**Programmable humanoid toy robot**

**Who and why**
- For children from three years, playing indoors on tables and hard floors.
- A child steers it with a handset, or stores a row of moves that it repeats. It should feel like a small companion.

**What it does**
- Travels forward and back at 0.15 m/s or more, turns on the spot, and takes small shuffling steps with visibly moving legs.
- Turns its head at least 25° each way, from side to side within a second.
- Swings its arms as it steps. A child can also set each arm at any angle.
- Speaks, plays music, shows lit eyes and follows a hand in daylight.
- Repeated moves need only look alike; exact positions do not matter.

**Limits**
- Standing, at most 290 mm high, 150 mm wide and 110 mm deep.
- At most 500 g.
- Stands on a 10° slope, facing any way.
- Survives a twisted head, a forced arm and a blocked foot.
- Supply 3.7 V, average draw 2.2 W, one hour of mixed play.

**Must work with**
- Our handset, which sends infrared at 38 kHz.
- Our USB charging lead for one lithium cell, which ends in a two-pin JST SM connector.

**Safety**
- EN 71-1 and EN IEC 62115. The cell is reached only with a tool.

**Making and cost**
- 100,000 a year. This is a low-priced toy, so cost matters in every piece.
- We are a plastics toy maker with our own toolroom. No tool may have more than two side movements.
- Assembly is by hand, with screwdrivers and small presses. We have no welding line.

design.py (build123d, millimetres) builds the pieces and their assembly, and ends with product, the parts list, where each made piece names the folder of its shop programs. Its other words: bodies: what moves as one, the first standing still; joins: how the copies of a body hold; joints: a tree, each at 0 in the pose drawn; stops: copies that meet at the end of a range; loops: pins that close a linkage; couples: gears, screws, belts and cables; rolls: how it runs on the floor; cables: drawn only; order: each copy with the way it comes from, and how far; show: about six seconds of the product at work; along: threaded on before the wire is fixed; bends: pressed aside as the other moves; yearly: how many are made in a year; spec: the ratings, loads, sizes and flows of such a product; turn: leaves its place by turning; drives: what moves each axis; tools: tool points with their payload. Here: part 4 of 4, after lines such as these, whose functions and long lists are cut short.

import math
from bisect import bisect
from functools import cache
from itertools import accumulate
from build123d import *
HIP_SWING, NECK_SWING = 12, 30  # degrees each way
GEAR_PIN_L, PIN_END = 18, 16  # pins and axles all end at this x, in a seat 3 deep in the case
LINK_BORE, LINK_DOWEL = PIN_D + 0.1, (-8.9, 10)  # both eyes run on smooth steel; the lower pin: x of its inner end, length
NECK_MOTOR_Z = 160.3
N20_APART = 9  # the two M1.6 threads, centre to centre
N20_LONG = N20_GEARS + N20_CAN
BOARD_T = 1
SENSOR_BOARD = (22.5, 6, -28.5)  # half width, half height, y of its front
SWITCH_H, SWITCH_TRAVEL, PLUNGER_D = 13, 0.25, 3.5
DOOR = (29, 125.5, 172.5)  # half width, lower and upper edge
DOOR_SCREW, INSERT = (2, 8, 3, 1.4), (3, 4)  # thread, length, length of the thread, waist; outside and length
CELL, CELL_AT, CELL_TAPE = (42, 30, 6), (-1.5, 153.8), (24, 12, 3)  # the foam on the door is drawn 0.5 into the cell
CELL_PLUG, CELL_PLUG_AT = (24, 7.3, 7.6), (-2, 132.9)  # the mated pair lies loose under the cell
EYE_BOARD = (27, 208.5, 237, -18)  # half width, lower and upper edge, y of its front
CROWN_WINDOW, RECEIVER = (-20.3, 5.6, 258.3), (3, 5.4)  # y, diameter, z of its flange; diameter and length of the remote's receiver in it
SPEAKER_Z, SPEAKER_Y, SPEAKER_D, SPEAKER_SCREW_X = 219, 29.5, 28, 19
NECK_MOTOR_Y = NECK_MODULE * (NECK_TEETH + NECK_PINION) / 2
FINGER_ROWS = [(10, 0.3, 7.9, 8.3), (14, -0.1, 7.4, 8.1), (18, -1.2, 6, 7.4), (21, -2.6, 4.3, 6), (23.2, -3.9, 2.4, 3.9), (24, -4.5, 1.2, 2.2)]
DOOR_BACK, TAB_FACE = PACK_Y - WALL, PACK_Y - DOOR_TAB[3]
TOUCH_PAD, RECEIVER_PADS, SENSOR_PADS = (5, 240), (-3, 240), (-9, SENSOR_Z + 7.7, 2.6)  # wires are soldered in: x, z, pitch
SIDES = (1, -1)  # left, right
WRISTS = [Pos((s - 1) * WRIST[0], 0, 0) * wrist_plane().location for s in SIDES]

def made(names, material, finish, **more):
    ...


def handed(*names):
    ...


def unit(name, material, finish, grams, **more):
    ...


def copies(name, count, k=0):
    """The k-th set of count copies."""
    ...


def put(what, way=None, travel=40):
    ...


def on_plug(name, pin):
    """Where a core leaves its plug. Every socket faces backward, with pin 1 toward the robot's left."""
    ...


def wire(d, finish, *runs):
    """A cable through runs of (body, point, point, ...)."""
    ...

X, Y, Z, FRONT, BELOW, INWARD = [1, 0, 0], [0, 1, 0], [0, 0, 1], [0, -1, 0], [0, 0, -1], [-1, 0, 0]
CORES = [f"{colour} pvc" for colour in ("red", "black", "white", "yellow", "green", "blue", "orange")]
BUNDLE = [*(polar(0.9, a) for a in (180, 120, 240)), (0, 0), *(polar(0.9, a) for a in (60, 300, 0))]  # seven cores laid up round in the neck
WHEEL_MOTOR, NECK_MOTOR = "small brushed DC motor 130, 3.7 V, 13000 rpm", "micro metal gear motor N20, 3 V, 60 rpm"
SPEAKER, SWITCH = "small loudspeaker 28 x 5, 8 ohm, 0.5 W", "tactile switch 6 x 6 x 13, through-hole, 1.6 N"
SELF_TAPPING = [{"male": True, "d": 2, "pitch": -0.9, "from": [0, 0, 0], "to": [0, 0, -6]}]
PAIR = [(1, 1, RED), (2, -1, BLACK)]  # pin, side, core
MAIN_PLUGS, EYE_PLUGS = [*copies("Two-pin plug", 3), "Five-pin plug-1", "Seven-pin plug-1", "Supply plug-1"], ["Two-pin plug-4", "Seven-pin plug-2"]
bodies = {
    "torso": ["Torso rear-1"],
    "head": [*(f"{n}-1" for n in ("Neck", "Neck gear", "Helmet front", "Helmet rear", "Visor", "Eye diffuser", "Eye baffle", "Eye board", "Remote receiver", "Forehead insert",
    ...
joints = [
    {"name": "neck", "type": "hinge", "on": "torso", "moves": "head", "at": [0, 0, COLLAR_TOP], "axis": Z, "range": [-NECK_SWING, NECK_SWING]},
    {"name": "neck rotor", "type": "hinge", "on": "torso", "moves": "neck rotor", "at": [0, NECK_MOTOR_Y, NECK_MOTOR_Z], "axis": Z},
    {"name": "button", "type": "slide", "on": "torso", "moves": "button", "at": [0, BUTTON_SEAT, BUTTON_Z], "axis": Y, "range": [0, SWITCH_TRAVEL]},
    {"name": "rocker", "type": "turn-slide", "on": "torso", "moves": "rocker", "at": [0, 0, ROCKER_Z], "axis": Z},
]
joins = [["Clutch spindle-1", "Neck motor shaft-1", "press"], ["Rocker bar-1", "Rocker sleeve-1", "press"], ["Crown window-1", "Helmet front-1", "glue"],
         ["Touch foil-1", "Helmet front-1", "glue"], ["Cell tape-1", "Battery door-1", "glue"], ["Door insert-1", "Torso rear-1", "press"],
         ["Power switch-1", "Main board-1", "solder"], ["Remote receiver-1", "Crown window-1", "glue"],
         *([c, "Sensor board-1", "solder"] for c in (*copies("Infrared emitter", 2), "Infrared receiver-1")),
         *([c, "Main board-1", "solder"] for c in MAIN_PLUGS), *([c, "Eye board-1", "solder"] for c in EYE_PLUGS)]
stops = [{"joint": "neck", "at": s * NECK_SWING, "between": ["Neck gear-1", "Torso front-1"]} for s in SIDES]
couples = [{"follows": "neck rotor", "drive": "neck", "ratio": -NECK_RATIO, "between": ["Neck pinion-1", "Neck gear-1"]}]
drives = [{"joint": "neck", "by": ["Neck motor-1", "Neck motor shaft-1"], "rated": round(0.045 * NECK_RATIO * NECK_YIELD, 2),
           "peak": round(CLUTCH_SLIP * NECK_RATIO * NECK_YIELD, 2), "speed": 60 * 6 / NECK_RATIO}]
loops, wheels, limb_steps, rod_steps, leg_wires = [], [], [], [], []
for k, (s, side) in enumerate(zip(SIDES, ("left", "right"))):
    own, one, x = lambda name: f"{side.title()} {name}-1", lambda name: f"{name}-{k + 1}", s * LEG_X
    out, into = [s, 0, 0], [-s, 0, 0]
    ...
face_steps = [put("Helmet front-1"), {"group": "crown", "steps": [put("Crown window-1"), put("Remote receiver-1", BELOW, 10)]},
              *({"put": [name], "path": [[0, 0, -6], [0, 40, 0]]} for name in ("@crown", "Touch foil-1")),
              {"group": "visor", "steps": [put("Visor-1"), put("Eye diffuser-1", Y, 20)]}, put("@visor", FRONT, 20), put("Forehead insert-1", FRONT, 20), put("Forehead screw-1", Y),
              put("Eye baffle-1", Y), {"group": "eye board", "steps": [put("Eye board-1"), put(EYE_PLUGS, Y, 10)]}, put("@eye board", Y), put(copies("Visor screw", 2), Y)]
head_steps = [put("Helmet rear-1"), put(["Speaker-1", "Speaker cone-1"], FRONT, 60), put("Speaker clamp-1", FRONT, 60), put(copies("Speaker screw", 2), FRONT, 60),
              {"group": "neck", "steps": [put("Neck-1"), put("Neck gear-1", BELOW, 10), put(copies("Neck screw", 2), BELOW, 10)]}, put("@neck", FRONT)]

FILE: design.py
chest_steps = [put("Torso front-1"), put("Power button-1", Y, 50), put("Sensor holder-1", Y, 50),
               {"group": "sensor board", "steps": [put("Sensor board-1"), put([*copies("Infrared emitter", 2), "Infrared receiver-1"], FRONT, 10)]},
               put("@sensor board", Y, 50), put(copies("Sensor screw", 2), Y),
               {"group": "main board", "steps": [put("Main board-1"), put(["Power switch-1", "Switch plunger-1"], FRONT, 10), put(MAIN_PLUGS, Y, 10)]},
               put("@main board", Y), put(copies("Board screw", 4), Y)]

product = {
    "name": "Programmable humanoid toy robot",
    "yearly": 100000,
    "pieces": {
        **made(["Torso rear", "Torso front", "Battery door", "Helmet front", "Helmet rear", "Neck", "Motor clamp", "Rod keeper", "Speaker clamp",
                *handed("ear", "arm outer", "arm inner", "thigh outer", "thigh inner", "boot outer", "boot inner")], "ABS", "#eef0f6 plastic"),
        **made(["Gearbox case", "Gearbox lid"], "ABS", "#d9dbe0 plastic"),
        **made(["Visor", "Forehead insert", "Eye baffle", "Ear disc", "Power button", "Sensor holder", "Shoulder cap", "Knee cap", *handed("fist")], "ABS", "#151517 plastic"),
        **made(["Crown window"], "PC", "#120c10 plastic"),
        **made(["Eye diffuser"], "PC", "#b9c0cc plastic"),
        **made(["Crown gear", "Third gear", "Axle gear", "Wheel", "Neck gear", "Clutch spindle", "Arm hub", "Rocker sleeve", *handed("hip lever")], "acetal (POM)", "#f3f0e4 plastic"),
        **made(["Detent strip"], "acetal (POM)", "#f3f0e4 plastic", flexible=True),
        **made(["Motor pinion", "Second gear", "Idler gear", "Neck pinion", "Detent wheel", "Push rod"], "PA6", "#e6dfc4 plastic"),
        **made(["Leg link"], "acetal (POM)", "#151517 plastic"),
        **made(["Tyre"], "TPE", "black rubber"),
        **made(["Axle", "Rocker bar"], "cold-heading steel C10C", "nickel"),
        **made(["Clutch spring"], "spring steel", "steel"),
        **made(["Main board", "Sensor board", "Eye board"], "FR4", "green"),
        "Wheel motor": unit(WHEEL_MOTOR, "steel", "zinc steel", 16.6), "Wheel motor shaft": unit(WHEEL_MOTOR, "steel", "steel", 0.27),
        "Neck motor": unit(NECK_MOTOR, "steel", "zinc steel", 8.5, threads=[{"male": False, "d": 1.6, "pitch": 0.35, "from": [s * N20_APART / 2, 0, 0], "to": [s * N20_APART / 2, 0, -1.5]} for s in SIDES]),
        "Neck motor shaft": unit(NECK_MOTOR, "steel", "steel", 1.5),
        "Speaker": unit(SPEAKER, "zinc steel", "zinc steel", 5.3), "Speaker cone": unit(SPEAKER, "polyester film", "black", 0.16, flexible=True),
        "Power switch": unit(SWITCH, "pa6", "black plastic", 0.25), "Switch plunger": unit(SWITCH, "pom", "grey plastic", 0.14),
        "Cell": unit("lithium polymer pouch cell 603040, 3.7 V, 600 mAh, 10 C, with protection board and thermistor", "foil pouch, lithium polymer", "silver foil", 14),
        "Cell tape": unit("self-adhesive foam tape 24 x 12 x 3", "foam", "black foam", 0.05),
        "Cell plug": unit("JST SM 2-pin plug and receptacle, keyed and latched, 3 A", "pa6", "black plastic", 0.9),
        "Supply plug": unit("JST XH 2-pin socket with keyed plug, 3 A", "pa6", "white plastic", 0.35),
        **{f"{word}-pin plug": unit(f"JST PH {pins}-pin socket with keyed plug, 2 A", "pa6", "white plastic", round(0.11 * pins, 2)) for word, pins in (("Two", 2), ("Five", 5))},
        "Seven-pin plug": unit("JST ZH 7-pin socket with keyed plug, 1 A", "pa6", "white plastic", 0.3),
        "Infrared emitter": unit("infrared LED 5 mm, 940 nm, 50 mA", "epoxy", "#23262e plastic", 0.3),
        "Infrared receiver": unit("infrared sensor module TSSP57038, 38 kHz, daylight filter, 2.5 to 5.5 V", "epoxy", "#0c0c0e plastic", 0.03),

        "Remote receiver": unit("infrared receiver module with 3 mm round head, 38 kHz, 2.7 to 5.5 V", "epoxy", "black plastic", 0.1),
        "Touch foil": unit("self-adhesive copper foil pad 18 x 12", "copper", "copper", 0.1, flexible=True),
        "Gear pin": {"bought": f"ISO2338 2x{GEAR_PIN_L}"}, "Link dowel": {"bought": f"ISO2338 2x{LINK_DOWEL[1]}"},
        "Link pin": unit("round-head hinge pin 2 x 8, knurled under the head", "mild steel", "zinc steel", 0.25),
        **{f"{name} screw": {"bought": "TAPPING 2.6x8"} for name in ("Boot", "Knee", "Thigh", "Lever", "Shoulder", "Torso", "Helmet")},
        **{f"{name} screw": {"bought": "TAPPING 2x8"} for name in ("Arm", "Board", "Sensor", "Clamp", "Speaker", "Forehead", "Gearbox", "Keeper")},
        "Visor screw": {"bought": "TAPPING 2x18"}, "Door insert": {"bought": "INSERT M2x4"},
        "Door screw": unit("captive pan-head screw M2 x 8, waisted", "steel", "zinc steel", 0.25,
                           threads=[{"male": True, "d": DOOR_SCREW[0], "pitch": 0.4, "from": [0, 0, DOOR_SCREW[2] - DOOR_SCREW[1]], "to": [0, 0, -DOOR_SCREW[1]]}]),
        "Neck screw": unit("washer-head tapping screw 2 x 6", "steel", "zinc steel", 0.3, threads=SELF_TAPPING),
        "Clutch screw": unit("washer-head tapping screw 2 x 6, 8 mm washer", "steel", "zinc steel", 0.4, threads=SELF_TAPPING),
    },
    "bodies": bodies, "joins": joins, "joints": joints, "stops": stops, "loops": loops, "couples": couples, "drives": drives,
    "bends": [[f"Detent strip-{n}", f"Detent wheel-{n}"] for n in (1, 2)],
    "tools": [{"on": f"{side} fist-1", "at": list((wrist * Pos(0, 0, FINGER_ROWS[-1][0])).position), "payload_kg": 0} for side, wrist in zip(("Left", "Right"), WRISTS)],
    "rolls": {"along": FRONT, "wheels": wheels},
    # The hand controller and the USB charging lead are articles of their own, and are left out. The cell is lifted out and unplugged to be charged.
    # One rail: the cell, 3.7 V (3.0 to 4.2), 6 A at most, through two 3 A plugs that fit no other socket, and a 2.6 A resettable fuse, to the main board; 2.7 A at most.
    #   left and right wheel motor, 0.3 A gliding: driver U2 chops each at 1 A (1.9 A if left to stall); a 0.5 A resettable fuse and a pair of wires each, through hip, thigh and knee
    #   neck motor, 0.1 A running: driver U3 chops it at 0.4 A; light barrier U4 sees the neck gear's nose when the head looks ahead
    #   two infrared emitters, 18 mA at 38 kHz in turn, and their receiver: controller U1, five-core ribbon to the sensor board, pin for pin
    #   eye lamps, 50 mA; remote receiver; touch foil; voice chip: a finished seven-core lead, whose plug passes through the neck
    #   speaker, 8 ohm: the voice chip's bridge, and a pair from the eye board
    #   power button: wakes U1 or sends it to sleep, which stops the drivers and switches off all sensors
    # Every lead between two shells has a fold of slack, so that it is plugged with the chest 60 mm or the face 40 mm away; the folds lie in the rod keeper and behind the partitions.
    # Hot-melt glue holds each lead beside its solder joint, and the supply lead in its hole; the dabs are not drawn
    "cables": [
        *leg_wires,
        *(wire(0.9, finish, ("torso", on_plug("neck motor", pin), *((5.5 + 0.55 * p, y, z) for y, z in ((-8, 165.2), (-5, 158), (-4.5, 134), (-0.5, 130), (3.5, 134), (3.2, 154), (7, 157.8), (10.7, 154), (10.7, 142))),
                             (2 + 3 * p, 11.5, 135.5), (0.5 + 3.8 * p, 15.5, 133), (4 * p, NECK_MOTOR_Y, NECK_MOTOR_Z - N20_LONG - 2.5))) for pin, p, finish in PAIR),
        *(wire(1.1, finish, ("torso", on_plug("cell", pin), (20 + p, -4, 144.5),
                             *((23.2 + 0.65 * p, y, z) for y, z in ((5, 143.5), (17, 143.5), (21.5, 139), (17, 134.5), (1, 134.5), (-3.5, 130), (1, 125.5), (18, 125.5))),
                             (22.8, 25, 132 + p), (22.6, 31, 134.5 + p), (19, 36, 134 + p), (CELL_PLUG_AT[0] + CELL_PLUG[0] / 2, 35.8, CELL_PLUG_AT[1] + 1.25 * p))) for pin, p, finish in PAIR),
        *(wire(1.1, finish, ("torso", (CELL_PLUG_AT[0] - CELL_PLUG[0] / 2, 35.8, CELL_PLUG_AT[1] + 1.25 * p), (-20, 36.4 + 0.6 * p, 134 + p / 2), (-24, 36.6 + 0.65 * p, 141), (-24, 36.2 + 0.65 * p, 157),
                             (CELL_AT[0] - CELL[0] / 2, 35 + 0.8 * p, 165))) for _, p, finish in PAIR),
        *(wire(0.8, finish, ("torso", (SENSOR_PADS[0] + SENSOR_PADS[2] * k, SENSOR_BOARD[2] + BOARD_T, SENSOR_PADS[1]), (2.2 * k - 13, -24.6, 146.2 + 0.9 * k),
                             (-22, -24.4, 145 + 0.9 * k), (-26.5, -20.8, 144 + 0.9 * k),
                             (-26.5, -12, 143 + 0.9 * k), (-21.5 - k, -7 - 0.4 * k, 143.5 + 0.9 * k), (-17 - 2 * k, -8.5, 145 + 0.45 * k), on_plug("sensor board", k + 3))) for k, finish in zip(range(-2, 3), CORES)),
        *(wire(0.8, finish, ("torso", on_plug("head", k + 4), (-4.4 - 1.2 * k, -9.5, 165), *((-4 - 0.85 * k, y, z) for y, z in ((-5.5, 156), (-4.5, 135), (0, 130.5), (4.5, 135), (4, 152))), (-u, 1 + v, 165), (-u, v, 173)),
               ("head", (-u, v, 184), (-u, 1 + v, 202), *((x - 0.9 * k, y, z) for x, y, z in ((5, 11, 222), (9, 8, 233), (12, -1, 231))), (13 - 1.2 * k, -4.5, 217), on_plug("main board", k + 4)))
          for k, (u, v), finish in zip(range(-3, 4), BUNDLE, CORES)),
        *(wire(0.8, finish, ("head", on_plug("speaker", pin), *((x + 0.6 * p, y, z) for x, y, z in ((-18, -2, 217), (-18, 0, 236), (-17, 6, 242), (-15, 12, 236), (-10, 11, 217))), (-4 + p, 15, 211),
                             (1.35 * p, SPEAKER_Y - 3.7, SPEAKER_Z - 8.9))) for pin, p, finish in PAIR),
        *(wire(0.8, finish, ("head", (RECEIVER_PADS[0] + 2 * k, EYE_BOARD[3] + BOARD_T, RECEIVER_PADS[1]), (RECEIVER_PADS[0] + 1.8 * k, -12.5, 243), (1.5 * k - 1.5, -15.5, 249),
                             (1.27 * k, CROWN_WINDOW[0], CROWN_WINDOW[2] - 3.8))) for k, finish in zip((-1, 0, 1), CORES)),
        wire(0.8, "yellow pvc", ("head", (TOUCH_PAD[0], EYE_BOARD[3] + BOARD_T, TOUCH_PAD[1]), (4.5, -11, 243), (4, -8, 251), (3, -7, 260.2))),
    ],
    # The rear shell lies on its back and is the fixture: each limb, rod and the rocker goes into it alone, and the keeper then holds rods and rocker.
    "order": [
        put("Torso rear-1"), put("Door insert-1", Y, 15),
        {"group": "neck drive", "steps": [put(["Neck motor-1", "Neck motor shaft-1"]), *(put(f"{name}-1", Z, 20) for name in ("Clutch spindle", "Neck pinion", "Clutch spring", "Clutch screw"))]},
        put("@neck drive", FRONT), put("Motor clamp-1", FRONT), put(copies("Clamp screw", 2), FRONT),
        *limb_steps, *rod_steps,
        {"group": "rocker", "steps": [put("Rocker sleeve-1"), put("Rocker bar-1", X, 25)]}, {"put": ["@rocker"], "path": [[0, 0, 3.3], [0, -60, 0]]},
        put("Rod keeper-1", FRONT), put("Keeper screw-1", FRONT), put("Cell plug-1", Y, 20),
        {"group": "head", "steps": head_steps}, put("@head", FRONT, 100),
        {"group": "chest", "steps": chest_steps}, put("@chest", FRONT, 60), put(copies("Torso screw", 4), Y, 60),
        {"group": "face", "steps": face_steps}, put("@face", FRONT), put(copies("Helmet screw", 4), Y, 60),
        put("Left ear-1", X, 15), put("Right ear-1", INWARD, 15), put("Ear disc-1", X, 10), put("Ear disc-2", INWARD, 10),
        put("Cell-1", Y, 20), {"group": "door", "steps": [put("Battery door-1"), put("Cell tape-1", FRONT, 10)]},
        {"put": ["@door"], "turn": {"at": [0, DOOR_BACK, DOOR[2]], "axis": X, "angle": 8}, "path": [[0, 0.4, -3], [0, 20, 0]]}, put("Door screw-1", Y, 15),
    ],
    "show": [{"move": {"button": SWITCH_TRAVEL}, "seconds": 0.2}, {"move": {"button": 0}, "light": True, "seconds": 0.2},
             {"move": {"neck": NECK_SWING}, "seconds": 0.5}, {"move": {"neck": -NECK_SWING}, "seconds": 0.8},
             *({"move": {"roll": 30 * (n + 1), "left hip": HIP_SWING * (-1) ** n, "neck": 15 * (-1) ** n}, "seconds": 0.6} for n in range(4)),
             {"move": {"roll": 150, "left hip": 0, "neck": 0, "left arm pose": -90, "right arm pose": -90}, "seconds": 1},
             {"move": {"roll": 0, "left arm pose": 0, "right arm pose": 0}, "seconds": 1.2}],
    "spec": {"size": [132, 97, 263], "grams": 385, "volts": 3.7, "watts": 2.2, "run_hours": 1},
}
